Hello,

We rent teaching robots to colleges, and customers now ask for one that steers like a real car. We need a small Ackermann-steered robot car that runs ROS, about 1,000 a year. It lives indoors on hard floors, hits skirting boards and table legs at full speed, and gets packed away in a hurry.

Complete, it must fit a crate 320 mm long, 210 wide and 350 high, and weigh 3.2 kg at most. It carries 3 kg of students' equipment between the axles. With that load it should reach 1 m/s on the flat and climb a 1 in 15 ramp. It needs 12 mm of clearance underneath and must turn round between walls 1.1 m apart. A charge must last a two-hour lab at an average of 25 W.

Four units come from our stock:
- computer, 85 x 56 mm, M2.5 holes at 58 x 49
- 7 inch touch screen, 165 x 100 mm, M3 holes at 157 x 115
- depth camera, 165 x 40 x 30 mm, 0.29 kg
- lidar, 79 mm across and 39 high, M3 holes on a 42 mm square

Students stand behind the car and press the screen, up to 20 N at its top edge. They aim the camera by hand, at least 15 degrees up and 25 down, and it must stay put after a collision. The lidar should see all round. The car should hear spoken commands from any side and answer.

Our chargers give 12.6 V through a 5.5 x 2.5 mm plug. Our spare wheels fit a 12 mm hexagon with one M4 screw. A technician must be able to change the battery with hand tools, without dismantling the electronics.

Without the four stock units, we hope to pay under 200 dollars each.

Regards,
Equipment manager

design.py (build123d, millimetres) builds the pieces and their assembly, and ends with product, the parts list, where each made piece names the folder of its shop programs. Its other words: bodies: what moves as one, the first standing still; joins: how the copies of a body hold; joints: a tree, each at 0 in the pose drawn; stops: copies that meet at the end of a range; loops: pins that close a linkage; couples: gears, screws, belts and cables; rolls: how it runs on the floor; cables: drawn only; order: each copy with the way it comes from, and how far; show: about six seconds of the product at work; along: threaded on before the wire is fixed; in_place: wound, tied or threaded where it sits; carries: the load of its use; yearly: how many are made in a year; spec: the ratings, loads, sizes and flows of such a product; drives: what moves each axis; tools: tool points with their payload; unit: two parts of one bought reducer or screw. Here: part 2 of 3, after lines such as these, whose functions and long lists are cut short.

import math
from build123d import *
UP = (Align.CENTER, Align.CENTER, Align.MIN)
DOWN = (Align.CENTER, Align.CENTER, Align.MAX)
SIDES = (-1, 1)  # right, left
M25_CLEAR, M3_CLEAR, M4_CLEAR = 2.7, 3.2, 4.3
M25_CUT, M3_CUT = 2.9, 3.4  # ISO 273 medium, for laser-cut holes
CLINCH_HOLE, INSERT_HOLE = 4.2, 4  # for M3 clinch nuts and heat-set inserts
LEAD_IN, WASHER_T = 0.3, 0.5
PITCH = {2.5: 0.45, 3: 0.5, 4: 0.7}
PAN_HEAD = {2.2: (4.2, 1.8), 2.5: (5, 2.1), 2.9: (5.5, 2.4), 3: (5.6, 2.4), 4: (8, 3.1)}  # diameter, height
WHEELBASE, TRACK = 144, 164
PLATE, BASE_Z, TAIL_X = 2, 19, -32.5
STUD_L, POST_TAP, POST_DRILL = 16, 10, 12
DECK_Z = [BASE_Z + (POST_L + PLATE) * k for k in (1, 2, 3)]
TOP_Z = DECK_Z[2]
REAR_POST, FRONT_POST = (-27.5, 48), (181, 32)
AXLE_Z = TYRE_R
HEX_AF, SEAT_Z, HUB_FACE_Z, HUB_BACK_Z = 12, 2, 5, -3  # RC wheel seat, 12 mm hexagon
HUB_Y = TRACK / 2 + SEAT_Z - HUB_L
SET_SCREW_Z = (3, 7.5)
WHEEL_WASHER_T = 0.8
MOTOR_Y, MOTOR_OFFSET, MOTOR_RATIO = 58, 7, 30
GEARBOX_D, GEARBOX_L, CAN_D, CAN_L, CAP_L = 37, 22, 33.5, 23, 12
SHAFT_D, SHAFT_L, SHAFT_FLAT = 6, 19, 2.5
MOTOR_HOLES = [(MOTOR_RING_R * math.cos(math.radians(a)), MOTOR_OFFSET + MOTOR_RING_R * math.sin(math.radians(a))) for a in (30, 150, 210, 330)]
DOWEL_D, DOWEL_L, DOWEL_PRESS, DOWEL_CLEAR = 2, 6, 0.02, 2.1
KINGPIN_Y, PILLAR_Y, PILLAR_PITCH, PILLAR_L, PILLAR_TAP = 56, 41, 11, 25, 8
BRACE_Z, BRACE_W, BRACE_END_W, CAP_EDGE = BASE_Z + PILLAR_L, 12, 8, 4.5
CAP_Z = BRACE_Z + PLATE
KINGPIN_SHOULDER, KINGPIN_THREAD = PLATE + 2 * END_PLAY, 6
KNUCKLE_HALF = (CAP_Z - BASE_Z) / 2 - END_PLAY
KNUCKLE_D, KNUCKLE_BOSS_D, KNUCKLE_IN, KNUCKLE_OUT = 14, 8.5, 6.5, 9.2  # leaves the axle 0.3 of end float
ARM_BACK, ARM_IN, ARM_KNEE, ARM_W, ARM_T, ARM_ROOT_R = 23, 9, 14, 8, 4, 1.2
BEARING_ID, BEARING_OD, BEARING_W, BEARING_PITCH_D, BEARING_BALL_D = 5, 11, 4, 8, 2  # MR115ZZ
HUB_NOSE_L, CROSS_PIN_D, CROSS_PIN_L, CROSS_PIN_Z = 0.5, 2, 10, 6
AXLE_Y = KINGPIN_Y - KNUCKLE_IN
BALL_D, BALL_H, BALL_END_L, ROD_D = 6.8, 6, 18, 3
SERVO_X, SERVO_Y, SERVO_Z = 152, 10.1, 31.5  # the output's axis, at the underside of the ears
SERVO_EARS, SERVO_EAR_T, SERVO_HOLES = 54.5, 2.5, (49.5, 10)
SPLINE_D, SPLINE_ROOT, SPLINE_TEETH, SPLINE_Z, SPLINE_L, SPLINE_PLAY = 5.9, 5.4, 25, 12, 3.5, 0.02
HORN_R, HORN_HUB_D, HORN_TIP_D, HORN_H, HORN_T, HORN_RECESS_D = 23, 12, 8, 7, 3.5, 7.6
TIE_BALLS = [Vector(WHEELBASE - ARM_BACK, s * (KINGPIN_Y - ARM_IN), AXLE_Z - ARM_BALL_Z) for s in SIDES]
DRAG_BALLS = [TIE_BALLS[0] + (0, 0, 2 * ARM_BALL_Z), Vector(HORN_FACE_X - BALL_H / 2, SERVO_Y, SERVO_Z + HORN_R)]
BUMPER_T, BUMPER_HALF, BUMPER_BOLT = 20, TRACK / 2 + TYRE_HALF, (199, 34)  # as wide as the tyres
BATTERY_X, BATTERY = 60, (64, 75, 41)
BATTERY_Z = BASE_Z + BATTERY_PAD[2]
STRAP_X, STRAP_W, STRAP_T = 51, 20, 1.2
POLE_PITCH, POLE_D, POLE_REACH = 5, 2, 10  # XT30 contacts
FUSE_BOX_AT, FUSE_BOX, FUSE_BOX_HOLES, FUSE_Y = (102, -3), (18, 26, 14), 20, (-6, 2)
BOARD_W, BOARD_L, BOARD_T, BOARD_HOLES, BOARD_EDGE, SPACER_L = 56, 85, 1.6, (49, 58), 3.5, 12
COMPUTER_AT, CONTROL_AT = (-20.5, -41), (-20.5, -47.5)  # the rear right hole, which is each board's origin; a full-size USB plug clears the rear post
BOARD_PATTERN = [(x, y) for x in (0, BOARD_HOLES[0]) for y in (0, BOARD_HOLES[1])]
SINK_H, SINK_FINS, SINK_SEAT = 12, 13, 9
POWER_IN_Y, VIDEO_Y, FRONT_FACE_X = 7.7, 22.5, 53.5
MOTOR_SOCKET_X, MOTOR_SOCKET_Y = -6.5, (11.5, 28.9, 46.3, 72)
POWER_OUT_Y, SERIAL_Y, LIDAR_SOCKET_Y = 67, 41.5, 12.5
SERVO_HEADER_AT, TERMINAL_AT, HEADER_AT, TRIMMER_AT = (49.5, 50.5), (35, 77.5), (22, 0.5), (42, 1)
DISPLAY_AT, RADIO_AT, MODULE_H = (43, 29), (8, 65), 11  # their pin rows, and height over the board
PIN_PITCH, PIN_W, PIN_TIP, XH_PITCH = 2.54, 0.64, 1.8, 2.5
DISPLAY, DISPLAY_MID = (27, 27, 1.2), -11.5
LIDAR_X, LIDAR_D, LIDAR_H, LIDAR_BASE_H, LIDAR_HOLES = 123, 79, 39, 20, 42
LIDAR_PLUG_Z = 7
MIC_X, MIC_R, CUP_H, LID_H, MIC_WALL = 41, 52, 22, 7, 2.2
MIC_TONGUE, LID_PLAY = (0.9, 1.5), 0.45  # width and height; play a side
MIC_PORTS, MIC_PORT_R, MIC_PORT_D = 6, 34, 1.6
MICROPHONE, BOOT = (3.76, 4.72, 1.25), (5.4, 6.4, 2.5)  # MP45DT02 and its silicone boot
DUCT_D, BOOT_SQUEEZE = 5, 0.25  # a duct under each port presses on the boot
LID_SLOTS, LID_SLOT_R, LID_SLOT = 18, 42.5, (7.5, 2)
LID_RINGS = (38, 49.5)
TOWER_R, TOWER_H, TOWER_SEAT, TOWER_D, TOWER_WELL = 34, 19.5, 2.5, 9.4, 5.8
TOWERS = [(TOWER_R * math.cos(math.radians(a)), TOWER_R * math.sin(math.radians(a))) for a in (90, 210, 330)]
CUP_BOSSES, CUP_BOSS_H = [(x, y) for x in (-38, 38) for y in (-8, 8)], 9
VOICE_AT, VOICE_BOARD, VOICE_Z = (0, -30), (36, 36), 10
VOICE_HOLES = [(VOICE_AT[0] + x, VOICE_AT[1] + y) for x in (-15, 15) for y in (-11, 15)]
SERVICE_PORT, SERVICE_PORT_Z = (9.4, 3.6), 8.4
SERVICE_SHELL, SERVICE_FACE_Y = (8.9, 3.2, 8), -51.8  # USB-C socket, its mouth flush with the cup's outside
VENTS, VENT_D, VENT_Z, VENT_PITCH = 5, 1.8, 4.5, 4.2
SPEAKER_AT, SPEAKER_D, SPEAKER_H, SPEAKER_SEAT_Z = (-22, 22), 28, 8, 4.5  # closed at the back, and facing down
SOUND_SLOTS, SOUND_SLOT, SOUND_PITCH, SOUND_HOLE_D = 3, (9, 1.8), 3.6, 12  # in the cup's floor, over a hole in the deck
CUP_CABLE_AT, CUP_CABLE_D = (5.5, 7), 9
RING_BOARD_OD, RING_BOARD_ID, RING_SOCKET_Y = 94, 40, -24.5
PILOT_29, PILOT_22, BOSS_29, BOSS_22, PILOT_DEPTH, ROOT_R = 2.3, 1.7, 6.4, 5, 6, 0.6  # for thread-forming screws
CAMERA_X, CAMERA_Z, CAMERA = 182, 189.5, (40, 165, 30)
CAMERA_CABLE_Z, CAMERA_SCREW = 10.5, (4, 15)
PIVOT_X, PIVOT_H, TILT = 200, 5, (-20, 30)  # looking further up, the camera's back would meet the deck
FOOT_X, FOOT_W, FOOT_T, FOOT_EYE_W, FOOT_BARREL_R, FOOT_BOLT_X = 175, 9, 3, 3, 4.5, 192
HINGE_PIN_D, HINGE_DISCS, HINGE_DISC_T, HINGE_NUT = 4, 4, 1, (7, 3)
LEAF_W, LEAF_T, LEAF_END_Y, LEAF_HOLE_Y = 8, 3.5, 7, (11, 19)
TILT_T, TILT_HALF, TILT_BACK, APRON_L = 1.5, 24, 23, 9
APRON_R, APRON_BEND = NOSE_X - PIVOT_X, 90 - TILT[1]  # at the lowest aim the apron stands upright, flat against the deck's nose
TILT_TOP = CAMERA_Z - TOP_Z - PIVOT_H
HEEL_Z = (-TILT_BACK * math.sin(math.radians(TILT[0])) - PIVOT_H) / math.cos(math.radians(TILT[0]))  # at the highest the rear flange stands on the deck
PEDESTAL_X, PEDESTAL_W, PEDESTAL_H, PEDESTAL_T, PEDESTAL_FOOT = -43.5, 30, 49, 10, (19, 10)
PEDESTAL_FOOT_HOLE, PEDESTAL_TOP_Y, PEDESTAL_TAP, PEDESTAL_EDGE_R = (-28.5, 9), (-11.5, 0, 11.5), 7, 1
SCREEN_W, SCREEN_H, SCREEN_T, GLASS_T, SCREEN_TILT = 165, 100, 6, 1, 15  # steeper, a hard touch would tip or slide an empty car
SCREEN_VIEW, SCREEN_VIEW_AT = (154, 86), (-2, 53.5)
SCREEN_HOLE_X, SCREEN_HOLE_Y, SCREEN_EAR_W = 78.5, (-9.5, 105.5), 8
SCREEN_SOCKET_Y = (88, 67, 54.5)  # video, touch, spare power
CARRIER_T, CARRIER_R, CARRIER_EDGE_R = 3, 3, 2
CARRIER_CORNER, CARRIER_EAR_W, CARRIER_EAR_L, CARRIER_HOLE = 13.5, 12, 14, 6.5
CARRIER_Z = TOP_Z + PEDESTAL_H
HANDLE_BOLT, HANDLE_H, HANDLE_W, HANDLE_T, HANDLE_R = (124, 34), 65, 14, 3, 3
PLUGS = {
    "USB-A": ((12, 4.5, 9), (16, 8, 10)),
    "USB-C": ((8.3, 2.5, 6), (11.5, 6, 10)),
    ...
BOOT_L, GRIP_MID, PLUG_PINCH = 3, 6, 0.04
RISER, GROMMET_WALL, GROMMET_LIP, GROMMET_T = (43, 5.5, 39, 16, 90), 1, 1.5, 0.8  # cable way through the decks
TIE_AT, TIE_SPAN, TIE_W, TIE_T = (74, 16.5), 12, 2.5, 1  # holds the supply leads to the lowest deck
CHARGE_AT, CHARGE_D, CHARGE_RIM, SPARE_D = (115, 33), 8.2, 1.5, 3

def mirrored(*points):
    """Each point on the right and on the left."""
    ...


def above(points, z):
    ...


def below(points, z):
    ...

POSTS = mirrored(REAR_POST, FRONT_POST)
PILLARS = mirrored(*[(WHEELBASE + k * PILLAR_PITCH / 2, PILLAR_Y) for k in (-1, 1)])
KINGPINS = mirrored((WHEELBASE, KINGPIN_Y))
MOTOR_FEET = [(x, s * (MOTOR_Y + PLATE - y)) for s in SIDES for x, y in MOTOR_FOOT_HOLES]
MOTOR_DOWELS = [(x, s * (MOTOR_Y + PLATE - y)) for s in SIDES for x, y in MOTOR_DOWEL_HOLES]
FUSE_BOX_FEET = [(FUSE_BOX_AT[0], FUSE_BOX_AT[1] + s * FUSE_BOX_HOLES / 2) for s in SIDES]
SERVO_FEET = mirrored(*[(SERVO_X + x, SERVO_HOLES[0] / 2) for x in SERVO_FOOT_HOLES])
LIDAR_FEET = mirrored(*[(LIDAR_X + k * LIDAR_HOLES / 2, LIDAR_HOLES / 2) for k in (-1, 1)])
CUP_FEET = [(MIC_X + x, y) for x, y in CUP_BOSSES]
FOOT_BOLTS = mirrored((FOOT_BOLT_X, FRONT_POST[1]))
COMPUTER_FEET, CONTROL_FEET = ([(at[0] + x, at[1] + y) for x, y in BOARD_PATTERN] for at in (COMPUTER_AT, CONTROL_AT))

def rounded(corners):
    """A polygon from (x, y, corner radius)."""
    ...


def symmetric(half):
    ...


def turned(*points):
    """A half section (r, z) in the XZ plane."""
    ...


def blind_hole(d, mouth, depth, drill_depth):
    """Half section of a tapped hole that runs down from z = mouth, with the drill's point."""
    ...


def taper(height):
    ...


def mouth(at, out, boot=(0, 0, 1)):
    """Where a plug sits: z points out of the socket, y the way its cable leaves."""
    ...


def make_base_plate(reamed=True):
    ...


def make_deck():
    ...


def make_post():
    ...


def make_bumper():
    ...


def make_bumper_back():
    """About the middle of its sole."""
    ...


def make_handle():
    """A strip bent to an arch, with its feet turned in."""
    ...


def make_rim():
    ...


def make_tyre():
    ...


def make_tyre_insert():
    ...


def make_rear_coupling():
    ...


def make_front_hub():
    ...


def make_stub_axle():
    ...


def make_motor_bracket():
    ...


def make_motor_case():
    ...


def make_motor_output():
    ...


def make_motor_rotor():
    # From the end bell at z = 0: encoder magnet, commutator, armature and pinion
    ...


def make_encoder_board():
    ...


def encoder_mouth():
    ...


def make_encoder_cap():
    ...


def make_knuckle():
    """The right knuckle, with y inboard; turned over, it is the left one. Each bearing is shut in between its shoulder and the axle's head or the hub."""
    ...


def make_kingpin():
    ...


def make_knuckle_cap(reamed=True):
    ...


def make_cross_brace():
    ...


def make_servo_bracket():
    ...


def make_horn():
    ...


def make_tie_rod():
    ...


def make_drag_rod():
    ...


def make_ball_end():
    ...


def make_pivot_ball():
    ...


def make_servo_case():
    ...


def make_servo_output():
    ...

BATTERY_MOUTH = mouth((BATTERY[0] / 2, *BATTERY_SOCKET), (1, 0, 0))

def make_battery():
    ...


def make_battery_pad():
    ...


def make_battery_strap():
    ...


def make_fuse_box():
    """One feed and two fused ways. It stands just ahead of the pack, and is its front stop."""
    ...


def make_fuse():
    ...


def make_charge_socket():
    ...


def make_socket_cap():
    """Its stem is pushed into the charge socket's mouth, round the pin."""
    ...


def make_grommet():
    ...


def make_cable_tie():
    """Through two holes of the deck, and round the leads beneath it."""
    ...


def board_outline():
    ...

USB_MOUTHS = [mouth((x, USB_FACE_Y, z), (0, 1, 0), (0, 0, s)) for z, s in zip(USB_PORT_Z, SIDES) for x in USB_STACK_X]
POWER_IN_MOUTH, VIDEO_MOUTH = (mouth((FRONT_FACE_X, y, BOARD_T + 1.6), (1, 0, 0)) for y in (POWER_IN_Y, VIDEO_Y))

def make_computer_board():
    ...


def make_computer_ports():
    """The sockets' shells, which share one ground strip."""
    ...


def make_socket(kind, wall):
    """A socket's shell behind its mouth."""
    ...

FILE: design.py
def make_spare_hdmi_socket():
    """Type A: a shell with its lower corners cut off, and the tongue inside."""
    (w, h, length), wall = PLUGS["HDMI"][0], 0.6
    half = [(w / 2, h / 2, 0.3), (w / 2, -0.6, 0.3), (w / 2 - 1.7, -h / 2, 0.3)]
    bore = rounded(half + [(-x, y, r) for x, y, r in half[::-1]])
    with BuildPart() as shell:
        with BuildSketch():
            add(bore)
            offset(amount=wall)
        extrude(amount=-length - 1.2)
        with BuildSketch():
            add(bore)
            with Locations((0, 0.3)):
                Rectangle(w - 3, 1.2, mode=Mode.SUBTRACT)
        extrude(amount=-length, mode=Mode.SUBTRACT)
    return shell.part


def make_computer_header():
    with BuildPart() as header:
        with Locations((0, BOARD_HOLES[1] / 2, BOARD_T)):
            with GridLocations(0, PIN_PITCH, 1, 20):
                Box(2 * PIN_PITCH, PIN_PITCH - 0.4, 3, align=UP)
            Box(2 * PIN_PITCH - 0.8, 20 * PIN_PITCH - 0.4, 2.6, align=UP)
            add(make_header_pins(20, 3, PLUG_PINCH), mode=Mode.SUBTRACT)
    return header.part


def make_header_pins(rows, height, under=0.0):
    """Two rows of square pins along y, on a foot."""
    with BuildPart() as pins:
        Box(PIN_PITCH + 0.8, (rows - 1) * PIN_PITCH + 0.8, 0.2, align=UP)
        with GridLocations(PIN_PITCH, PIN_PITCH, 2, rows):
            Box(0.8 - under, 0.8 - under, height, align=UP)
    return pins.part


def make_heat_sink():
    width, length = BOARD_HOLES[0] + 2 * BOARD_EDGE, BOARD_HOLES[1] + 2 * BOARD_EDGE
    with BuildPart() as sink:
        with Locations((BOARD_HOLES[0] / 2, BOARD_HOLES[1] / 2, 6.5)):
            Box(width, length, SINK_H - 6.5, align=UP)
        with Locations((28, BOARD_HOLES[1] / 2, SINK_H)):
            with GridLocations(3.5, 0, SINK_FINS, 1):
                Box(1.8, length - 6, 3.8, align=DOWN, mode=Mode.SUBTRACT)
        with Locations((34, 18, SINK_H)):
            Box(18, 16, 4.5, align=DOWN, mode=Mode.SUBTRACT)  # well over the flat-cable sockets
        with Locations((38, 53, SINK_H)):
            Box(8, 7, 4.5, align=DOWN, mode=Mode.SUBTRACT)  # well over the fan's pins
        with Locations((-0.3, BOARD_HOLES[1] / 2)):
            Box(7, 52, SINK_H, align=UP, mode=Mode.SUBTRACT)  # room for the header
        with Locations(*BOARD_PATTERN):
            Box(6, 5.6, SINK_H, align=UP)
            Cylinder(M25_CLEAR / 2, SINK_H, align=UP, mode=Mode.SUBTRACT)
        with Locations(*above(BOARD_PATTERN, SINK_SEAT)):
            Cylinder(2.4, SINK_H, align=UP, mode=Mode.SUBTRACT)
        with Locations((26, 37, 2.4)):
            Box(15, 32, 4.1, align=UP)  # pad on the chips
        with Locations((28.5, -1, 0)):
            Box(9, 5, 6.5, align=UP)
        with Locations(mouth((28.5, -BOARD_EDGE, 3), (0, -1, 0))):
            Cylinder(1.8, 4, align=DOWN, mode=Mode.SUBTRACT)  # audio jack
    return sink.part


# Control board, about its rear right hole

MOTOR_MOUTHS = [mouth((MOTOR_SOCKET_X, y, BOARD_T + 3.1), (-1, 0, 0)) for y in MOTOR_SOCKET_Y]
POWER_OUT_MOUTH, SERIAL_MOUTH = (mouth((FRONT_FACE_X, y, BOARD_T + 1.6), (1, 0, 0), (0, 0, -1)) for y in (POWER_OUT_Y, SERIAL_Y))
SCAN_MOUTH = mouth((BOARD_W - BOARD_EDGE, LIDAR_SOCKET_Y, BOARD_T + 2.1), (1, 0, 0))


def make_control_board():
    with BuildPart() as board:
        extrude(board_outline(), BOARD_T)
    return board.part


def make_motor_socket():
    """JST XH, six ways, side entry."""
    with BuildPart() as socket:
        Box(17.3, 6.2, 11.5, align=DOWN)
        Box(*PLUGS["XH"][0], align=DOWN, mode=Mode.SUBTRACT)
        with Locations((0, 2.6)):
            with GridLocations(11, 0, 2, 1):
                Box(1.4, 1.2, 4, align=DOWN, mode=Mode.SUBTRACT)  # key ways
        with Locations((0, 0, -1)):
            with GridLocations(XH_PITCH, 0, 6, 1):
                Box(PIN_W, PIN_W, PLUGS["XH"][0][2], align=DOWN)
    return socket.part


def make_motor_plug():
    with BuildPart() as plug:
        add(make_plug("XH"))
        with GridLocations(XH_PITCH, 0, 6, 1):
            Box(PIN_W, PIN_W, PLUGS["XH"][0][2], align=DOWN, mode=Mode.SUBTRACT)
    return plug.part


def make_terminal_block():
    with BuildPart() as block:
        Box(10, 7.6, 10, align=UP)
        with GridLocations(5, 0, 2, 1):
            with Locations((0, 0, 10)):
                Cylinder(1.7, 2, align=DOWN, mode=Mode.SUBTRACT)
                Box(3, 0.6, 2.8, align=DOWN, mode=Mode.SUBTRACT)  # the screw's slot
            with Locations((0, 3.8, 3.5)):
                Box(3, 8, 3, mode=Mode.SUBTRACT)
    return block.part


def make_header_body(rows):
    with BuildPart() as body:
        Box(2 * PIN_PITCH, rows * PIN_PITCH, 2.5, align=UP)
        add(make_header_pins(rows, 2.5, PLUG_PINCH), mode=Mode.SUBTRACT)
    return body.part


def make_trimmer():
    with BuildPart() as trimmer:
        Box(6.6, 7, 6.5, align=UP)
        with Locations((0, 0, 6.5)):
            Cylinder(1.6, 0.6, align=DOWN, mode=Mode.SUBTRACT)
            with PolarLocations(0, 2, 0, 180):
                Box(2.6, 0.6, 1.4, align=DOWN, mode=Mode.SUBTRACT)  # cross slot of the wiper
    return trimmer.part


def pin_row(top):
    """The socket row under a plug-in module, and the pins' tips over the module's top."""
    with BuildPart(mode=Mode.PRIVATE) as row:
        Box(PIN_PITCH, 6 * PIN_PITCH, MODULE_H, align=UP)
        with GridLocations(0, PIN_PITCH, 1, 6):
            Box(PIN_W, PIN_W, top + PIN_TIP, align=UP)
    return row.part


def make_display_board():
    length, width, thickness = DISPLAY
    with BuildPart() as board:
        add(pin_row(MODULE_H + thickness))
        with BuildSketch(Plane.XY.offset(MODULE_H)):
            with Locations((DISPLAY_MID, 0)):
                RectangleRounded(length, width, 1)
                with GridLocations(23, 23, 2, 2):
                    Circle(1, mode=Mode.SUBTRACT)
        extrude(amount=thickness)
        with BuildSketch(Plane.XZ * Pos(DISPLAY_MID - length / 2 + 2, MODULE_H + thickness / 2)):
            SlotOverall(5, thickness + 1)  # the glass's flat cable, folded round the edge
        extrude(amount=6, both=True)
    return board.part


def make_display_glass():
    with BuildPart() as glass:
        with Locations((DISPLAY_MID, 0, MODULE_H + DISPLAY[2])):
            Box(18, 26, 1.5, align=UP)
    return glass.part


def make_radio_module():
    with BuildPart() as radio:
        add(pin_row(MODULE_H + 1.2))
        with Locations((16.5, 0, MODULE_H)):
            Box(35.6, 15.6, 2.4, align=UP)
    return radio.part


def make_servo_header():
    with BuildPart() as header:
        Box(PIN_PITCH, 3 * PIN_PITCH, 2.5, align=UP)
        with GridLocations(0, PIN_PITCH, 1, 3):
            Box(PIN_W, PIN_W, 8.5, align=UP)
    return header.part


def make_servo_plug():
    with BuildPart() as plug:
        Box(2.6, 7.8, 14, align=UP)
        with GridLocations(0, PIN_PITCH, 1, 3):
            Box(PIN_W - PLUG_PINCH, PIN_W - PLUG_PINCH, 6.5, align=UP, mode=Mode.SUBTRACT)
    return plug.part


def make_plug(kind):
    """Moulded plugs are angled, with a boot toward +y; crimp housings are straight."""
    tongue, grip = PLUGS[kind]
    with BuildPart() as plug:
        Box(*grip, align=UP)
        if grip[2] > GRIP_MID:
            fillet(plug.edges().filter_by(Axis.Z), 1.5)
            with Locations(Plane((0, 0, GRIP_MID), z_dir=(0, 1, 0))):
                Cylinder(2.4, grip[1] / 2 + BOOT_L, align=UP)
        Box(tongue[0] + PLUG_PINCH, tongue[1] + PLUG_PINCH, tongue[2], align=DOWN)
    return plug.part


# Lidar

LIDAR_MOUTH = mouth((1 - LIDAR_D / 2, 0, LIDAR_PLUG_Z), (-1, 0, 0))


def make_lidar_base():
    with BuildPart() as base:
        Cylinder(LIDAR_D / 2, LIDAR_BASE_H, align=UP)
        fillet(base.edges().sort_by(Axis.Z)[0], 1)
        with Locations((0, 0, LIDAR_BASE_H)):
            Hole(12.1, 12)  # motor and bearing
        with GridLocations(LIDAR_HOLES, LIDAR_HOLES, 2, 2):
            Cylinder(1.5, 6, align=UP, mode=Mode.SUBTRACT)
        with Locations(LIDAR_MOUTH):
            Box(9, 6, 2, align=UP, mode=Mode.SUBTRACT)
            Box(*PLUGS["GH"][0], align=DOWN, mode=Mode.SUBTRACT)
    return base.part


def make_lidar_hood():
    r = LIDAR_D / 2
    with BuildPart() as hood:
        revolve(turned((r, LIDAR_BASE_H), (r - 1.2, LIDAR_H, 2), (0, LIDAR_H), (0, LIDAR_H - 1.5), (r - 2.7, LIDAR_H - 1.5), (r - 1.5, LIDAR_BASE_H)), Axis.Z)
    return hood.part


def make_lidar_head():
    floor = LIDAR_BASE_H + 1
    with BuildPart() as head:
        revolve(turned((0, LIDAR_BASE_H - 11.9), (12, LIDAR_BASE_H - 11.9), (12, floor), (32, floor), (32, floor + 1.6), (0, floor + 1.6)), Axis.Z)
        with Locations((0, 0, floor + 1.6)):
            Box(40, 30, 14, align=UP)
        with Locations(Plane.YZ.offset(20) * Pos(0, floor + 8.6)):
            with GridLocations(14, 0, 2, 1):
                Cylinder(5.5, 6, align=UP)  # sending and receiving lenses
    return head.part


# Microphone array


def boss(d, height):
    """A drafted boss with a rounded root."""
    with BuildPart(mode=Mode.PRIVATE) as stud:
        revolve(turned((0, -0.5), (d / 2 + 1, -0.5), (d / 2 + 1, 0), (d / 2, 0, ROOT_R), (d / 2 - taper(height), height), (0, height)), Axis.Z)
    return stud.part


def cup_room():
    """Half section of the cup's inside."""
    lean, inner, top = taper(CUP_H), MIC_R - MIC_WALL, CUP_H + MIC_TONGUE[1]
    return turned((0, MIC_WALL), (inner - lean, MIC_WALL, 0.8), (inner, top), (0, top))


def make_mic_cup():
    lean, tongue, top = taper(CUP_H), MIC_R - MIC_WALL + MIC_TONGUE[0], CUP_H + MIC_TONGUE[1]
    with BuildPart() as cup:
        revolve(turned((0, 0), (MIC_R - lean, 0, 1.5), (MIC_R, CUP_H), (tongue, CUP_H), (tongue, top), (0, top)), Axis.Z)
        revolve(cup_room(), Axis.Z, mode=Mode.SUBTRACT)
        for places, d, height in ((TOWERS, TOWER_D, TOWER_H), (CUP_BOSSES, BOSS_29, CUP_BOSS_H), (VOICE_HOLES, BOSS_22, VOICE_Z)):
            with Locations(*above(places, MIC_WALL)):
                add(boss(d, height - MIC_WALL))
        with Locations(*TOWERS):
            Cone(TOWER_WELL / 2, TOWER_WELL / 2 - taper(TOWER_H - TOWER_SEAT), TOWER_H - TOWER_SEAT, align=UP, mode=Mode.SUBTRACT)
            Cylinder(M25_CLEAR / 2, TOWER_H, align=UP, mode=Mode.SUBTRACT)
        with Locations(*CUP_BOSSES):
            Cone(PILOT_29 / 2 + 0.05, PILOT_29 / 2 - 0.05, CUP_BOSS_H, align=UP, mode=Mode.SUBTRACT)
        with Locations(*above(VOICE_HOLES, VOICE_Z)):
            Hole(PILOT_22 / 2, PILOT_DEPTH)
        seat = SPEAKER_D / 2
        with Locations(SPEAKER_AT):
            Cone(seat + 1.3, seat + 1.1, SPEAKER_SEAT_Z + 1.5, align=UP)
            with Locations((0, 0, MIC_WALL)):
                Cone(seat - 1.2, seat - 1.1, SPEAKER_SEAT_Z - MIC_WALL, align=UP, mode=Mode.SUBTRACT)
            with Locations((0, 0, SPEAKER_SEAT_Z)):
                Cylinder(seat + 0.1, 2, align=UP, mode=Mode.SUBTRACT)
        with BuildSketch():
            with Locations(SPEAKER_AT):
                with GridLocations(0, SOUND_PITCH, 1, SOUND_SLOTS):
                    SlotOverall(*SOUND_SLOT)
        extrude(amount=MIC_WALL, mode=Mode.SUBTRACT)
        with Locations(CUP_CABLE_AT):
            Cylinder(CUP_CABLE_D / 2, MIC_WALL, align=UP, mode=Mode.SUBTRACT)
        extrude(cup_openings(), 5, dir=(0, -1, 0), mode=Mode.SUBTRACT)
    return cup.part


def cup_openings():
    """Service port and vents in the right wall."""
    with BuildSketch(Plane.XZ.offset(MIC_R - MIC_WALL - 1.6), mode=Mode.PRIVATE) as openings:
        with Locations((0, SERVICE_PORT_Z)):
            SlotOverall(*SERVICE_PORT)
        with Locations((0, VENT_Z)):
            with GridLocations(VENT_PITCH, 0, VENTS, 1):
                Circle(VENT_D / 2)
    return openings.sketch


def make_mic_lid():
    lean, inner, under = taper(LID_H), MIC_R - MIC_WALL, LID_H - MIC_WALL
    step, board = inner + MIC_TONGUE[0] + LID_PLAY, TOWER_H + BOARD_T - CUP_H
    duct = board + BOOT[2] - BOOT_SQUEEZE
    with BuildPart() as lid:
        top = [(LID_RINGS[1], LID_H), (LID_RINGS[1] - 0.3, LID_H - 0.3), (LID_RINGS[1] - 0.6, LID_H), (LID_RINGS[0], LID_H), (LID_RINGS[0] - 0.4, LID_H - 0.4), (0, LID_H - 0.4)]
        revolve(turned((MIC_R, 0), (MIC_R - lean, LID_H, 1.2), *top, (0, under), (inner - 0.1, under, 0.8), (inner, MIC_TONGUE[1] + 0.2), (step, MIC_TONGUE[1] + 0.2), (step, 0)), Axis.Z)
        with Locations(*above(TOWERS, board)):
            Cone(BOSS_22 / 2, BOSS_22 / 2 + taper(under - board), under - board, align=UP)
            Cone(PILOT_22 / 2 + 0.05, PILOT_22 / 2 - 0.05, under - board + 0.3, align=UP, mode=Mode.SUBTRACT)
        with Locations((0, 0, duct)):
            with PolarLocations(MIC_PORT_R, MIC_PORTS):
                Cone(DUCT_D / 2, DUCT_D / 2 + taper(under - duct), under - duct, align=UP)
                Cylinder(MIC_PORT_D / 2, LID_H, align=UP, mode=Mode.SUBTRACT)
        with BuildSketch(Plane.XY.offset(under)):
            with PolarLocations(LID_SLOT_R, LID_SLOTS, 180 / LID_SLOTS):
                SlotOverall(*LID_SLOT)
        extrude(amount=MIC_WALL, mode=Mode.SUBTRACT)
    return lid.part


def make_microphone():
    with BuildPart() as microphone:
        Box(*MICROPHONE, align=UP)
        with Locations((0, 0, MICROPHONE[2])):
            Hole(0.4, 0.3)
    return microphone.part


def make_mic_boot():
    with BuildPart() as boot:
        Box(*BOOT, align=UP)
        fillet(boot.edges().filter_by(Axis.Z), 0.8)
        Box(*MICROPHONE, align=UP, mode=Mode.SUBTRACT)
        Hole(MIC_PORT_D / 2)
    return boot.part


def make_mic_board():
    with BuildPart() as board:
        Cylinder(RING_BOARD_OD / 2, BOARD_T, align=UP)
        Hole(RING_BOARD_ID / 2)
        with Locations(*TOWERS):
            Hole(M25_CLEAR / 2)
    return board.part


VOICE_MOUTH = mouth((CUP_CABLE_AT[0], VOICE_AT[1] + VOICE_BOARD[1] / 2, BOARD_T + 2.1), (0, 1, 0))


def make_voice_module():
    width, height, length = SERVICE_SHELL
    with BuildPart() as module:
        with Locations(VOICE_AT):
            Box(*VOICE_BOARD, BOARD_T, align=UP)
            with Locations((0, 0, BOARD_T)):
                Box(14, 14, 1.5, align=UP)
            with Locations((0, VOICE_BOARD[1] / 2 - 3, BOARD_T)):
                Box(23, 6, 4.2, align=UP)  # sockets for the speaker, the ring board and the computer
        Cylinder(MIC_R - MIC_WALL - 1, CUP_H, mode=Mode.INTERSECT)
        with Locations(*VOICE_HOLES):
            Hole(1.2)
        with Locations(VOICE_MOUTH):
            Box(*PLUGS["GH"][0], align=DOWN, mode=Mode.SUBTRACT)
        face = Plane.XZ.offset(-SERVICE_FACE_Y) * Pos(0, -height / 2)
        with BuildSketch(face):
            RectangleRounded(width, height, height / 2 - 0.1)
        extrude(amount=-length)
        with BuildSketch(face):
            SlotOverall(*PLUGS["USB-C"][0][:2])
            Rectangle(6.6, 0.7, mode=Mode.SUBTRACT)
        extrude(amount=-PLUGS["USB-C"][0][2], mode=Mode.SUBTRACT)
    return module.part


def make_speaker():
    """Cone down, in its own closed can."""
    r = SPEAKER_D / 2
    with BuildPart() as speaker:
        revolve(turned((0, 0.7), (5, 1.8), (r - 2, 0), (r, 0), (r, SPEAKER_H, 1), (0, SPEAKER_H)), Axis.Z)
    return speaker.part


# Camera


def make_camera_foot():
    """The hinge's fixed leaf, about the point of its sole under the pivot."""
    back, r = FOOT_X - PIVOT_X, FOOT_BARREL_R
    with BuildPart() as foot:
        with BuildSketch():
            add(symmetric([(back, FOOT_W / 2, 1), (-r - 0.3, FOOT_W / 2, 0), (-r - 0.3, FOOT_EYE_W / 2, 0), (0, FOOT_EYE_W / 2, 0)]))
            with Locations(*[(x - PIVOT_X, 0) for x in (FRONT_POST[0], FOOT_BOLT_X)]):
                Circle(M3_CLEAR / 2, mode=Mode.SUBTRACT)
        extrude(amount=FOOT_T)
        with Locations(Plane.XZ * Pos(0, PIVOT_H)):
            Cylinder(r, FOOT_EYE_W)
            Cylinder(HINGE_PIN_D / 2 + 0.02, FOOT_EYE_W, mode=Mode.SUBTRACT)
    return foot.part


def make_hinge_shaft():
    """The hinge's moving leaf with its pin, disc springs and nut, about the middle of the eye: z outward, x toward the apron."""
    r, eye, pin = FOOT_BARREL_R, FOOT_EYE_W / 2, HINGE_PIN_D / 2
    stack, collar = eye + HINGE_DISCS * HINGE_DISC_T, -FOOT_W / 2 - LEAF_T
    discs = [(r - dip, eye + (k + t) * HINGE_DISC_T) for k in range(HINGE_DISCS) for dip, t in ((0.3, 0), (0, 0.3), (0, 0.7))]
    tip = stack + HINGE_NUT[1] + 1
    with BuildPart() as shaft:
        revolve(turned((0, collar), (r, collar), (r, -eye), (pin, -eye), (pin, eye), *discs, (r - 0.3, stack), (pin, stack), (pin, tip), (0, tip)), Axis.Z)
        with Locations((0, 0, stack)):
            add(make_hexagon(*HINGE_NUT, pin))
        with Locations((APRON_R, 0, LEAF_END_Y - FRONT_POST[1])):
            Box(LEAF_T, LEAF_W, FRONT_POST[1] - LEAF_END_Y - FOOT_W / 2 - 1, align=(Align.MAX, Align.CENTER, Align.MIN))
        with Locations(*[Plane.YZ.offset(APRON_R) * Pos(0, y - FRONT_POST[1]) for y in LEAF_HOLE_Y]):
            Cylinder(1.5, LEAF_T, align=DOWN, mode=Mode.SUBTRACT)
    return shaft.part


APRON = Plane((0, 0, 0), Vector(1, 0, 0).rotate(Axis.Y, APRON_BEND), Vector(0, 0, 1).rotate(Axis.Y, APRON_BEND)).offset(APRON_R)  # its inner face, x toward its edge


def apron_corner(out, z):
    """Where a face of the apron, so far outside its inner one, reaches the height z."""
    return (APRON_R + out - z * APRON.z_dir.Z) / APRON.z_dir.X, z


def make_camera_bracket():
    """About the middle of the pivot: a seat for the camera, a flange behind it and an apron ahead, which are the two stops."""
    t = TILT_T
    edge = [(p.X, p.Z, 0) for p in (APRON.from_local_coords((APRON_L, 0, out)) for out in (t, 0))]
    outer = [(-TILT_BACK, HEEL_Z, 0), (-TILT_BACK, TILT_TOP, 2 * t), (*apron_corner(t, TILT_TOP), 2 * t)]
    inner = [(*apron_corner(0, TILT_TOP - t), t), (t - TILT_BACK, TILT_TOP - t, t), (t - TILT_BACK, HEEL_Z, 0)]
    with BuildPart() as bracket:
        extrude(Plane.XZ * rounded(outer + edge + inner), TILT_HALF, both=True)
        with Locations(*above(mirrored((CAMERA_X + CAMERA_SCREW[0] - PIVOT_X, CAMERA_SCREW[1])), TILT_TOP - t)):
            Cylinder(M3_CUT / 2, t, align=UP, mode=Mode.SUBTRACT)
        with Locations(*[APRON * Pos(0, s * y) for s in SIDES for y in LEAF_HOLE_Y]):
            Cylinder(M3_CUT / 2, t, align=UP, mode=Mode.SUBTRACT)
    return bracket.part


def make_camera_body():
    depth, width, height = CAMERA
    rear = Plane.YZ.offset(-depth / 2) * Pos(0, height / 2)
    with BuildPart() as body:
        with BuildSketch(rear):
            SlotOverall(width, height)
        extrude(amount=depth)
        fillet(body.edges().group_by(Axis.X)[0], 0.8)
        with BuildSketch(rear * Pos(0, 0, 2.2)):  # seam of the rear cover
            SlotOverall(width + 1, height + 1)
            SlotOverall(width - 0.6, height - 0.6, mode=Mode.SUBTRACT)
        extrude(amount=0.3, mode=Mode.SUBTRACT)
        with BuildSketch(rear):
            with GridLocations(147, 0, 2, 1):
                Circle(3.3)  # screw wells
            with Locations((0, CAMERA_CABLE_Z - height / 2)):
                SlotOverall(12, 8.5)
            with Locations((45, 0)):
                SlotOverall(7, 3, rotation=90)  # lock slot
        extrude(amount=5, mode=Mode.SUBTRACT)
        with Locations(rear * Pos(-23, 0)):
            Box(0.4, height - 3, 0.6, mode=Mode.SUBTRACT)  # edge of the label's recess
        with Locations(*[(1.25, s * width / 2, height / 2) for s in SIDES]):
            Box(depth - 2.5, 2.4, 3.6, mode=Mode.SUBTRACT)  # beds of the grilles
        with BuildSketch(rear * Pos(0, 0, depth)):
            SlotOverall(width - 5, height - 5)
        extrude(amount=-1.5, mode=Mode.SUBTRACT)
        with Locations(*mirrored(CAMERA_SCREW)):
            Cylinder(1.5, 6, align=UP, mode=Mode.SUBTRACT)  # M3 pair for a bracket
    return body.part


def make_camera_window():
    depth, width, height = CAMERA
    with BuildPart() as window:
        with BuildSketch(Plane.YZ.offset(depth / 2) * Pos(0, height / 2)):
            SlotOverall(width - 5, height - 5)
        extrude(amount=-1.5)
        with BuildSketch(Plane.YZ.offset(depth / 2) * Pos(0, height / 2)):
            with Locations((-37.5, 0), (12.5, 0), (37.5, 0)):  # projector, colour and infrared imagers
                Circle(5.5)
        extrude(amount=-0.8, mode=Mode.SUBTRACT)
    return window.part


def make_camera_grille():
    with BuildPart() as grille:
        Box(CAMERA[0] - 2.5, 1, 3.6)
        with GridLocations(2, 0, 18, 1):
            Box(0.7, 1, 2.2, mode=Mode.SUBTRACT)
    return grille.part


# Screen


def make_pedestal():
    with BuildPart(mode=Mode.PRIVATE) as tapped:
        revolve(blind_hole(3, 0, PEDESTAL_TAP, PEDESTAL_TAP + 1), Axis.Z)
    with BuildPart() as pedestal:
        with BuildSketch(Plane.XZ):
            Polygon((0, 0), (PEDESTAL_FOOT[0], 0), PEDESTAL_FOOT, (PEDESTAL_T, PEDESTAL_FOOT[1]), (PEDESTAL_T, PEDESTAL_H), (0, PEDESTAL_H), align=None)
        extrude(amount=PEDESTAL_W / 2, both=True)
        fillet(pedestal.edges().filter_by(Axis.Z).group_by(Axis.X)[0], PEDESTAL_EDGE_R)
        with Locations(*[(PEDESTAL_T / 2, y, PEDESTAL_H) for y in PEDESTAL_TOP_Y]):
            add(tapped.part, mode=Mode.SUBTRACT)
        with Locations(*[Location((PEDESTAL_FOOT_HOLE[0] - PEDESTAL_X, s * PEDESTAL_FOOT_HOLE[1], 0), (180, 0, 0)) for s in SIDES]):
            add(tapped.part, mode=Mode.SUBTRACT)
    return pedestal.part


CARRIER_FACE = Plane((CARRIER_CORNER, 0, CARRIER_T), (0, -1, 0), Vector(0, 0, 1).rotate(Axis.Y, -SCREEN_TILT))  # the ears' upper face


def make_screen_carrier():
    slope, t = math.radians(SCREEN_TILT), CARRIER_T
    heel = CARRIER_CORNER + t * math.tan(slope / 2)
    tip = (CARRIER_CORNER + CARRIER_EAR_L * math.cos(slope), t + CARRIER_EAR_L * math.sin(slope))
    side = [(0, 0, 0), (heel, 0, CARRIER_R + t), (tip[0] + t * math.sin(slope), tip[1] - t * math.cos(slope), 0), (*tip, 0), (CARRIER_CORNER, t, CARRIER_R), (0, t, 0)]
    with BuildPart() as carrier:
        extrude(Plane.XZ * rounded(side), SCREEN_W / 2, both=True)
        fillet(carrier.edges().filter_by(Axis.Z).group_by(Axis.X)[0], CARRIER_EDGE_R)
        with Locations((PEDESTAL_T, 0)):
            Box(2 * CARRIER_EAR_L, SCREEN_W - 2 * CARRIER_EAR_W, 2 * CARRIER_EAR_L, align=(Align.MIN, Align.CENTER, Align.MIN), mode=Mode.SUBTRACT)
        fillet(carrier.edges().filter_by(CARRIER_FACE.location.z_axis).group_by(Axis.Z)[-1], CARRIER_EDGE_R)
        with Locations(*[(PEDESTAL_T / 2, y) for y in PEDESTAL_TOP_Y]):
            Hole(M3_CUT / 2)
        with Locations(CARRIER_FACE * Pos(0, CARRIER_HOLE)):
            with GridLocations(2 * SCREEN_HOLE_X, 0, 2, 1):
                Cylinder(M3_CUT / 2, t, align=DOWN, mode=Mode.SUBTRACT)
    return carrier.part


def make_screen_bezel(top, depth):
    """A frame round the panel: the touch glass's black margin, or the steel tray under it."""
    with BuildPart() as bezel:
        with BuildSketch(Plane.XY.offset(top)):
            Rectangle(SCREEN_W, SCREEN_H, align=(Align.CENTER, Align.MIN))
            with Locations(SCREEN_VIEW_AT):
                Rectangle(*SCREEN_VIEW, mode=Mode.SUBTRACT)
        extrude(amount=-depth)
    return bezel.part


def make_screen_panel():
    with BuildPart() as panel:
        with Locations(SCREEN_VIEW_AT):
            Box(*SCREEN_VIEW, SCREEN_T, align=DOWN)
    return panel.part


def make_screen_board():
    low, high = SCREEN_HOLE_Y
    with BuildPart() as board:
        with BuildSketch(Plane.XY.offset(-SCREEN_T)):
            with Locations((0, -6.5)):
                Rectangle(SCREEN_W, SCREEN_H + 6.5, align=(Align.CENTER, Align.MIN))
            with Locations((0, (low + high) / 2)):
                with GridLocations(2 * SCREEN_HOLE_X, 0, 2, 1):
                    RectangleRounded(SCREEN_EAR_W, high - low + 9, 2)
                with GridLocations(2 * SCREEN_HOLE_X, high - low, 2, 2):
                    Circle(M3_CLEAR / 2, mode=Mode.SUBTRACT)
        extrude(amount=-BOARD_T)
        with Locations((40, 72, -SCREEN_T - BOARD_T), (0, 30, -SCREEN_T - BOARD_T)):
            Box(14, 14, 1.5, align=DOWN)  # video and touch controllers
    return board.part


# Standard parts


def make_screw(d, length):
    """Pan head with a cross recess."""
    head, high = PAN_HEAD[d]
    tip = (0.2, -length), (d / 2, 0.8 * d - length)
    if d in PITCH:
        tip = (0.38 * d, -length), (d / 2, 0.12 * d - length)
    with BuildPart() as screw:
        revolve(turned((0, -length), *tip, (d / 2, 0), (head / 2, 0), (head / 2, high, 0.58 * high), (0, high)), Axis.Z)
        with Locations((0, 0, high)):
            with PolarLocations(0, 2, 0, 180):
                Box(0.5 * head, 0.12 * head, 0.55 * high, align=DOWN, mode=Mode.SUBTRACT)
    return screw.part

def make_cap_screw(length):
    """M2.5, with a hexagon socket."""
    with BuildPart() as screw:
        revolve(turned((0, -length), (0.95, -length), (1.25, 0.3 - length), (1.25, 0), (2.25, 0), (2.25, 2.5, 0.25), (0, 2.5)), Axis.Z)
        with BuildSketch(Plane.XY.offset(2.5)):
            RegularPolygon(1, 6, major_radius=False)
        extrude(amount=-1.3, mode=Mode.SUBTRACT)
    return screw.part


def make_set_screw(length):
    with BuildPart() as screw:
        revolve(turned((0, -length), (1.15, -length), (1.5, 0.35 - length), (1.5, 0), (0, 0)), Axis.Z)
        with BuildSketch():
            RegularPolygon(0.75, 6, major_radius=False)
        extrude(amount=-1.5, mode=Mode.SUBTRACT)
    return screw.part


def make_hexagon(flats, length, bore):
    with BuildPart() as hexagon:
        with BuildSketch():
            RegularPolygon(flats / 2, 6, major_radius=False)
            Circle(bore / 2, mode=Mode.SUBTRACT)
        extrude(amount=length)
    return hexagon.part


def make_lock_nut():
    with BuildPart() as nut:
        add(make_hexagon(5.5, 2.4, 3))
        revolve(turned((1.5, 2.4), (2.6, 2.4), (2.6, 4, 0.8), (1.5, 4)), Axis.Z)
    return nut.part


def make_clinch_nut():
    with BuildPart() as nut:
        revolve(turned((1.5, -0.9), (CLINCH_HOLE / 2, -0.9), (CLINCH_HOLE / 2, 0), (3.15, 0), (3.15, 1.5), (1.5, 1.5)), Axis.Z)
    return nut.part


def make_threaded_insert():
    with BuildPart() as insert:
        Cylinder(INSERT_HOLE / 2, KINGPIN_THREAD, align=DOWN)
        Hole(1.5)
    return insert.part


def make_ring(bore, outside, length):
    with BuildPart() as ring:
        Cylinder(outside / 2, length, align=UP)
        Hole(bore / 2)
    return ring.part


def make_bearing_inner():
    with BuildPart() as ring:
        add(make_ring(BEARING_ID, BEARING_PITCH_D - 1.2, BEARING_W))
        with Locations((0, 0, BEARING_W / 2)):
            Torus(BEARING_PITCH_D / 2, BEARING_BALL_D / 2)
    return ring.part


def make_bearing_outer():
    """The outer ring, with its raceway and both shields."""
    land, lip, r = BEARING_PITCH_D / 2 + 0.5, BEARING_PITCH_D / 2 - 0.57, BEARING_OD / 2
    half = [(r, 0.15), (r - 0.15, 0), (land, 0), (land, 0.2), (lip, 0.2), (lip, 0.5), (land, 0.5)]
    with BuildPart() as ring:
        revolve(turned(*half, *[(x, BEARING_W - z) for x, z in half[::-1]]), Axis.Z)
        with Locations((0, 0, BEARING_W / 2)):
            Torus(BEARING_PITCH_D / 2, BEARING_BALL_D / 2 + 0.02, mode=Mode.SUBTRACT)
    return ring.part


def make_pillar(length):
    with BuildPart() as pillar:
        Cylinder(3.25, length, align=UP)
        chamfer(pillar.edges().filter_by(GeomType.CIRCLE), 0.44)
        with BuildSketch():
            RegularPolygon(2.75, 6, major_radius=False, rotation=30)
        extrude(amount=length, mode=Mode.INTERSECT)
        with Locations((0, 0, 0), (0, 0, length - PILLAR_TAP)):
            Cylinder(1.5, PILLAR_TAP, align=UP, mode=Mode.SUBTRACT)
    return pillar.part


def make_dowel():
    with BuildPart() as dowel:
        Cylinder(DOWEL_D / 2, DOWEL_L, align=UP)
        chamfer(dowel.edges().filter_by(GeomType.CIRCLE), 0.2)
    return dowel.part


def make_cross_pin():
    with BuildPart() as pin:
        Cylinder(CROSS_PIN_D / 2, CROSS_PIN_L)
        chamfer(pin.edges().filter_by(GeomType.CIRCLE), 0.2)
        Hole(CROSS_PIN_D / 2 - 0.4)
        Box(0.24, CROSS_PIN_D, CROSS_PIN_L, align=(Align.CENTER, Align.MIN, Align.CENTER), mode=Mode.SUBTRACT)
    return pin.part


# Places


def outward(side, x, y, z=AXLE_Z):
    """On that side of the car, with z pointing out and y up."""
    return Plane((x, side * y, z), (-side, 0, 0), (0, side, 0)).location


def ball_end_at(ball, other, bolt):
    """Its shank points at the link's other ball, and its eye lies as square to the bolt as it can."""
    along = (other - ball).normalized()
    return Plane(ball, along, Vector(bolt) - along * along.dot(Vector(bolt))).location


def between(a, b):
    return Plane((a + b) / 2, z_dir=b - a).location


WHEELS = [outward(s, x, TRACK / 2) for x in (0, WHEELBASE) for s in SIDES]
MOTORS = [outward(s, 0, MOTOR_Y) for s in SIDES]
END_BELLS = [at * Location((0, MOTOR_OFFSET, -GEARBOX_L - CAN_L), (0, 0, turn)) for at, turn in zip(MOTORS, (0, 180))]
REAR_HUBS, FRONT_HUBS = ([outward(s, x, HUB_Y) for s in SIDES] for x in (0, WHEELBASE))
BEARINGS = [outward(s, WHEELBASE, y) for s in SIDES for y in (AXLE_Y, KINGPIN_Y + KNUCKLE_OUT - BEARING_W)]
SERVO = Plane((SERVO_X, SERVO_Y, SERVO_Z), (0, 1, 0), (-1, 0, 0)).location
HORN = Plane((SERVO_X - SPLINE_Z, SERVO_Y, SERVO_Z), (0, 0, 1), (-1, 0, 0)).location
BALLS = list(zip(TIE_BALLS + DRAG_BALLS, TIE_BALLS[::-1] + DRAG_BALLS[::-1], [(0, 0, 1)] * 3 + [(-1, 0, 0)]))
COMPUTER = Pos(*COMPUTER_AT, DECK_Z[0] + SPACER_L)
CONTROL = Pos(*CONTROL_AT, DECK_Z[1] + SPACER_L)
LIDAR, MIC = Pos(LIDAR_X, 0, DECK_Z[1]), Pos(MIC_X, 0, TOP_Z)
CAMERA_AT, PIVOT_Z = Pos(CAMERA_X, 0, CAMERA_Z), TOP_Z + PIVOT_H
HINGES = [Plane((PIVOT_X, s * FRONT_POST[1], PIVOT_Z), APRON.z_dir, (0, s, 0)).location for s in SIDES]
MICROPHONES = [MIC * Pos(0, 0, TOWER_H + BOARD_T) * at for at in PolarLocations(MIC_PORT_R, MIC_PORTS)]
VOICE_PLUG = MIC * Pos(0, 0, VOICE_Z) * VOICE_MOUTH
FUSES = Pos(*FUSE_BOX_AT, BASE_Z)
CARRIER = Pos(PEDESTAL_X, 0, CARRIER_Z)
SCREEN = CARRIER * CARRIER_FACE.location * Pos(0, CARRIER_HOLE - SCREEN_HOLE_Y[0], SCREEN_T + BOARD_T)
SCREEN_MOUTHS = [SCREEN * mouth((SCREEN_W / 2 + 1, y, -SCREEN_T - BOARD_T - h), (1, 0, 0), (0, 0, -1)) for y, h in zip(SCREEN_SOCKET_Y, (2.8, 1.4, 1.4))]
SCREEN_BOLTS = [SCREEN * Pos(s * SCREEN_HOLE_X, SCREEN_HOLE_Y[0], -SCREEN_T) for s in SIDES]
MOTOR_PLUGS = [CONTROL * MOTOR_MOUTHS[k] for k in (1, 2)]
ENCODER_PLUGS = [at * encoder_mouth() for at in END_BELLS]
USB_A_PLUGS = [COMPUTER * at for at in USB_MOUTHS]
USB_C_PLUGS = [COMPUTER * POWER_IN_MOUTH, CONTROL * POWER_OUT_MOUTH, CONTROL * SERIAL_MOUTH]
LIDAR_PLUGS = [LIDAR * LIDAR_MOUTH, CONTROL * SCAN_MOUTH]
SERVO_PLUG = CONTROL * Pos(*SERVO_HEADER_AT, BOARD_T + 2.5)
BATTERY_PLUG = Pos(BATTERY_X, 0, BATTERY_Z) * BATTERY_MOUTH
POLES = [BATTERY_PLUG * Pos(s * POLE_PITCH / 2, 0) for s in SIDES]
KINGPIN_SEATS = below(KINGPINS, AXLE_Z - KNUCKLE_HALF) + above(KINGPINS, AXLE_Z + KNUCKLE_HALF)
SERVO_EAR_SEATS = [SERVO * Pos(s * SERVO_HOLES[0] / 2 - SERVO_Y, k * SERVO_HOLES[1] / 2, SERVO_EAR_T) for s in SIDES for k in (-1, 1)]

if __name__ == "__main__":
    deck, post, stud, rim, tyre, insert = make_deck(), make_post(), make_set_screw(STUD_L), make_rim(), make_tyre(), make_tyre_insert()
    motor_bracket, motor_case, motor_output, motor_rotor = make_motor_bracket(), make_motor_case(), make_motor_output(), make_motor_rotor()
    encoder_board, encoder_cap, coupling, set_screw = make_encoder_board(), make_encoder_cap(), make_rear_coupling(), make_set_screw(4)
    knuckle, kingpin, knuckle_cap, servo_bracket = make_knuckle(), make_kingpin(), make_knuckle_cap(), make_servo_bracket()
    stub_axle, front_hub, cross_pin, ball_end, pivot_ball = make_stub_axle(), make_front_hub(), make_cross_pin(), make_ball_end(), make_pivot_ball()
    inner_ring, outer_ring, clinch_nut, threaded_insert, grommet = make_bearing_inner(), make_bearing_outer(), make_clinch_nut(), make_threaded_insert(), make_grommet()
    pillar, spacer, dowel = make_pillar(PILLAR_L), make_hexagon(5, SPACER_L, 2.5), make_dowel()
    lock_nut, washer, wheel_washer = make_lock_nut(), make_ring(M3_CLEAR, 7, WASHER_T), make_ring(M4_CLEAR, 9, WHEEL_WASHER_T)
    m3 = {length: make_screw(3, length) for length in (5, 6, 8, 10, 14, 16, 22)}
    m25, m25_cap, m4 = make_screw(2.5, 6), make_cap_screw(16), make_screw(4, 10)
    cup_screw, lid_screw, voice_screw = make_screw(2.9, 9.5), make_screw(2.2, 9.5), make_screw(2.2, 6.5)
    plug = {kind: make_plug(kind) for kind in PLUGS}
    motor_socket, motor_plug, usb_c_socket, micro_usb_socket = make_motor_socket(), make_motor_plug(), make_socket("USB-C", 0.35), make_socket("Micro USB", 0.5)
    camera_foot, hinge_shaft, grille, jam_nut = make_camera_foot(), make_hinge_shaft(), make_camera_grille(), make_hexagon(5.5, 1.5, 3)
    fuse, microphone, mic_boot = make_fuse(), make_microphone(), make_mic_boot()
    under_base, on_control = BASE_Z - PLATE, CONTROL * Pos(0, 0, BOARD_T)
    assembly = Compound(children=[
        Pos(0, 0, under_base) * make_base_plate(),  # Base plate-1
        *[Pos(0, 0, z - PLATE) * deck for z in DECK_Z],  # Deck
        *[at * post for z in (BASE_Z, *DECK_Z[:2]) for at in above(POSTS, z)],  # Post
        *[at * stud for z in DECK_Z[:2] for at in above(POSTS, z + (STUD_L - PLATE) / 2)],  # Post stud
        *[at * m3[8] for at in below(POSTS, under_base)],  # Base screw
        *[at * m3[10] for at in above(POSTS[:2], TOP_Z) + above(POSTS[2:], TOP_Z + FOOT_T)],  # Post screw
        *[at * rim for at in WHEELS],  # Rim
        *[at * tyre for at in WHEELS],  # Tyre
        *[at * insert for at in WHEELS],  # Tyre insert
        *[at * Pos(0, 0, HUB_FACE_Z) * wheel_washer for at in WHEELS],  # Wheel washer
        *[at * Pos(0, 0, HUB_FACE_Z + WHEEL_WASHER_T) * m4 for at in WHEELS],  # Wheel screw
        *[Location((0, s * (MOTOR_Y + PLATE), BASE_Z), (0, 0, 90 + 90 * s)) * motor_bracket for s in SIDES],  # Motor bracket
        *[at * clinch_nut for at in above(MOTOR_FEET, BASE_Z + PLATE)],  # Clinch nut
        *[at * m3[6] for at in below(MOTOR_FEET, under_base)],  # Motor foot screw
        *[at * dowel for at in above(MOTOR_DOWELS, under_base)],  # Motor dowel
        *[at * motor_case for at in MOTORS],  # Motor case
        *[at * motor_output for at in MOTORS],  # Motor output
        *[at * motor_rotor for at in END_BELLS],  # Motor rotor
        *[at * encoder_board for at in END_BELLS],  # Encoder board
        *[at * encoder_cap for at in END_BELLS],  # Encoder cap
        *[at * Pos(x, y, PLATE) * m3[5] for at in MOTORS for x, y in MOTOR_HOLES],  # Motor face screw
        *[at * coupling for at in REAR_HUBS],  # Rear coupling
        *[at * Location((0, SHAFT_FLAT + 4, z), (-90, 0, 0)) * set_screw for at in REAR_HUBS for z in SET_SCREW_Z],  # Set screw
        *[Location((WHEELBASE, s * KINGPIN_Y, AXLE_Z), (90 + 90 * s, 0, 0)) * knuckle for s in SIDES],  # Knuckle
        *[at * threaded_insert for at in KINGPIN_SEATS],  # Kingpin insert
        *[at * kingpin for at in KINGPIN_SEATS],  # Kingpin
        *[at * inner_ring for at in BEARINGS],  # Bearing inner ring
        *[at * outer_ring for at in BEARINGS],  # Bearing outer ring
        *[outward(s, WHEELBASE, AXLE_Y) * stub_axle for s in SIDES],  # Stub axle
        *[at * front_hub for at in FRONT_HUBS],  # Front hub
        *[at * Location((0, 0, CROSS_PIN_Z), (-90, 0, 0)) * cross_pin for at in FRONT_HUBS],  # Cross pin
        *[at * pillar for at in above(PILLARS, BASE_Z)],  # Pillar
        *[at * m3[8] for at in below(PILLARS, under_base) + above(PILLARS, CAP_Z + PLATE)],  # Pillar screw
        Pos(WHEELBASE, 0, BRACE_Z) * make_cross_brace(),  # Cross brace-1
        *[Location((WHEELBASE, s * KINGPIN_Y, CAP_Z), (0, 0, 90 + 90 * s)) * knuckle_cap for s in SIDES],  # Knuckle cap
        SERVO * make_servo_case(),  # Servo case-1
        HORN * Pos(0, 0, -SPLINE_Z) * make_servo_output(),  # Servo output-1
        *[Pos(SERVO_X, s * SERVO_HOLES[0] / 2, BASE_Z) * servo_bracket for s in SIDES],  # Servo bracket
        *[at * washer for at in SERVO_EAR_SEATS],  # Servo ear washer
        *[at * Pos(0, 0, WASHER_T) * m3[6] for at in SERVO_EAR_SEATS],  # Servo ear screw
        *[at * m3[5] for at in below(SERVO_FEET, under_base)],  # Servo foot screw
        HORN * make_horn(),  # Horn-1
        HORN * Pos(0, 0, SPLINE_L) * washer,  # Horn washer-1
        HORN * Pos(0, 0, SPLINE_L + WASHER_T) * m3[6],  # Horn screw-1
        between(*TIE_BALLS) * make_tie_rod(),  # Tie rod-1
        between(*DRAG_BALLS) * make_drag_rod(),  # Drag rod-1
        *[ball_end_at(*ball) * ball_end for ball in BALLS],  # Ball end
        *[ball_end_at(*ball) * Location((BALL_END_L, 0, 0), (0, 90, 0)) * jam_nut for ball in BALLS],  # Jam nut
        *[Plane(ball, z_dir=bolt).location * pivot_ball for ball, _, bolt in BALLS],  # Pivot ball
        Location(TIE_BALLS[0] - (0, 0, BALL_H / 2), (180, 0, 0)) * m3[22],  # Long link bolt-1
        Location(TIE_BALLS[1] - (0, 0, BALL_H / 2), (180, 0, 0)) * m3[16],  # Short link bolt-1
        HORN * Pos(HORN_R, 0, HORN_H + BALL_H) * m3[14],  # Horn bolt-1
        *[at * lock_nut for at in (Pos(DRAG_BALLS[0] + (0, 0, BALL_H / 2)), Pos(TIE_BALLS[1] + (0, 0, BALL_H / 2 + ARM_T)), HORN * Location((HORN_R, 0, HORN_H - HORN_T), (180, 0, 0)))],  # Link nut
        Pos(0, 0, BASE_Z) * make_bumper(),  # Bumper-1
        Pos(BUMPER_BOLT[0], 0, BASE_Z) * make_bumper_back(),  # Bumper back-1
        *[at * m3[8] for at in below(mirrored(BUMPER_BOLT), under_base)],  # Bumper screw
        Pos(BATTERY_X, 0, BASE_Z) * make_battery_pad(),  # Battery pad-1
        Pos(BATTERY_X, 0, BATTERY_Z) * make_battery(),  # Battery-1
        Pos(STRAP_X, 0, BASE_Z) * make_battery_strap(),  # Battery strap-1
        FUSES * make_fuse_box(),  # Fuse box-1
        FUSES * Pos(0, FUSE_Y[0], FUSE_BOX[2]) * fuse,  # Main fuse-1
        FUSES * Pos(0, FUSE_Y[1], FUSE_BOX[2]) * fuse,  # Charge fuse-1
        *[at * m3[8] for at in below(FUSE_BOX_FEET, under_base)],  # Fuse box screw
        Pos(*CHARGE_AT, DECK_Z[0]) * make_charge_socket(),  # Charge socket-1
        Pos(*CHARGE_AT, DECK_Z[0] + CHARGE_RIM) * make_socket_cap(),  # Charge socket cap-1
        below([CHARGE_AT], DECK_Z[0] - PLATE)[0] * make_hexagon(11, 2, 8),  # Charge socket nut-1
        *[Location((*RISER[:2], z), (0, 0, RISER[4])) * grommet for z in DECK_Z[:2]],  # Grommet
        Pos(*TIE_AT, DECK_Z[0]) * make_cable_tie(),  # Cable tie-1
        COMPUTER * make_computer_board(),  # Computer board-1
        COMPUTER * make_computer_ports(),  # Computer ports-1
        COMPUTER * make_computer_header(),  # Computer header-1
        COMPUTER * Pos(0, BOARD_HOLES[1] / 2, BOARD_T) * make_header_pins(20, SINK_H - 0.5),  # Computer pins-1
        COMPUTER * Pos(0, 0, BOARD_T) * make_heat_sink(),  # Heat sink-1
        COMPUTER * POWER_IN_MOUTH * usb_c_socket,  # Computer power socket-1
        COMPUTER * VIDEO_MOUTH * make_socket("Micro HDMI", 0.45),  # Computer video socket-1
        COMPUTER * mouth((14, -BOARD_EDGE - 1, BOARD_T + 2.8), (0, -1, 0)) * make_spare_hdmi_socket(),  # Computer HDMI socket-1
        *[at * spacer for at in above(COMPUTER_FEET, DECK_Z[0])],  # Computer spacer
        *[at * m25 for at in below(COMPUTER_FEET, DECK_Z[0] - PLATE)],  # Spacer screw
        *[COMPUTER * at * m25_cap for at in above(BOARD_PATTERN, BOARD_T + SINK_SEAT)],  # Computer screw
        CONTROL * make_control_board(),  # Control board-1
        *[CONTROL * at * motor_socket for at in MOTOR_MOUTHS],  # Motor socket
        *[at * usb_c_socket for at in USB_C_PLUGS[1:]],  # USB-C socket
        LIDAR_PLUGS[1] * make_socket("GH", 0.6),  # Lidar socket-1
        on_control * Pos(SERVO_HEADER_AT) * make_servo_header(),  # Servo header-1
        on_control * Pos(TERMINAL_AT) * make_terminal_block(),  # Battery terminal-1
        on_control * Pos(HEADER_AT) * Rot(0, 0, 90) * make_header_body(13),  # Expansion header-1
        on_control * Pos(HEADER_AT) * Rot(0, 0, 90) * make_header_pins(13, 9.5),  # Expansion pins-1
        on_control * Pos(TRIMMER_AT) * make_trimmer(),  # Trimmer-1
        on_control * Pos(DISPLAY_AT) * make_display_board(),  # Display board-1
        on_control * Pos(DISPLAY_AT) * make_display_glass(),  # Display glass-1
        on_control * Pos(RADIO_AT) * make_radio_module(),  # Radio module-1
        *[at * spacer for at in above(CONTROL_FEET, DECK_Z[1])],  # Control spacer
        *[at * m25 for at in below(CONTROL_FEET, DECK_Z[1] - PLATE) + above(CONTROL_FEET, DECK_Z[1] + SPACER_L + BOARD_T)],  # Control screw
        LIDAR * make_lidar_base(),  # Lidar base-1
        LIDAR * make_lidar_hood(),  # Lidar hood-1
        LIDAR * make_lidar_head(),  # Lidar head-1
        *[at * m3[6] for at in below(LIDAR_FEET, DECK_Z[1] - PLATE)],  # Lidar screw
        MIC * make_mic_cup(),  # Microphone cup-1
        MIC * Pos(0, 0, CUP_H) * make_mic_lid(),  # Microphone lid-1
        MIC * Pos(0, 0, TOWER_H) * make_mic_board(),  # Microphone board-1
        *[at * microphone for at in MICROPHONES],  # Microphone
        *[at * mic_boot for at in MICROPHONES],  # Microphone boot
        MIC * Pos(0, 0, VOICE_Z) * make_voice_module(),  # Voice module-1
        MIC * Pos(*SPEAKER_AT, SPEAKER_SEAT_Z) * make_speaker(),  # Speaker-1
        *[MIC * at * voice_screw for at in above(VOICE_HOLES, VOICE_Z + BOARD_T)],  # Voice screw
        *[MIC * at * lid_screw for at in below(TOWERS, TOWER_H - TOWER_SEAT)],  # Lid screw
        *[at * cup_screw for at in below(CUP_FEET, TOP_Z - PLATE)],  # Cup screw
        *[Pos(PIVOT_X, s * FRONT_POST[1], TOP_Z) * camera_foot for s in SIDES],  # Camera foot
        *[at * m3[10] for at in above(FOOT_BOLTS, TOP_Z + FOOT_T)],  # Foot bolt
        *[at * lock_nut for at in below(FOOT_BOLTS, TOP_Z - PLATE)],  # Foot nut
        Pos(HANDLE_BOLT[0], 0, TOP_Z) * make_handle(),  # Handle-1
        *[at * m3[10] for at in below(mirrored(HANDLE_BOLT), TOP_Z - PLATE)],  # Handle bolt
        *[at * lock_nut for at in above(mirrored(HANDLE_BOLT), TOP_Z + HANDLE_T)],  # Handle nut
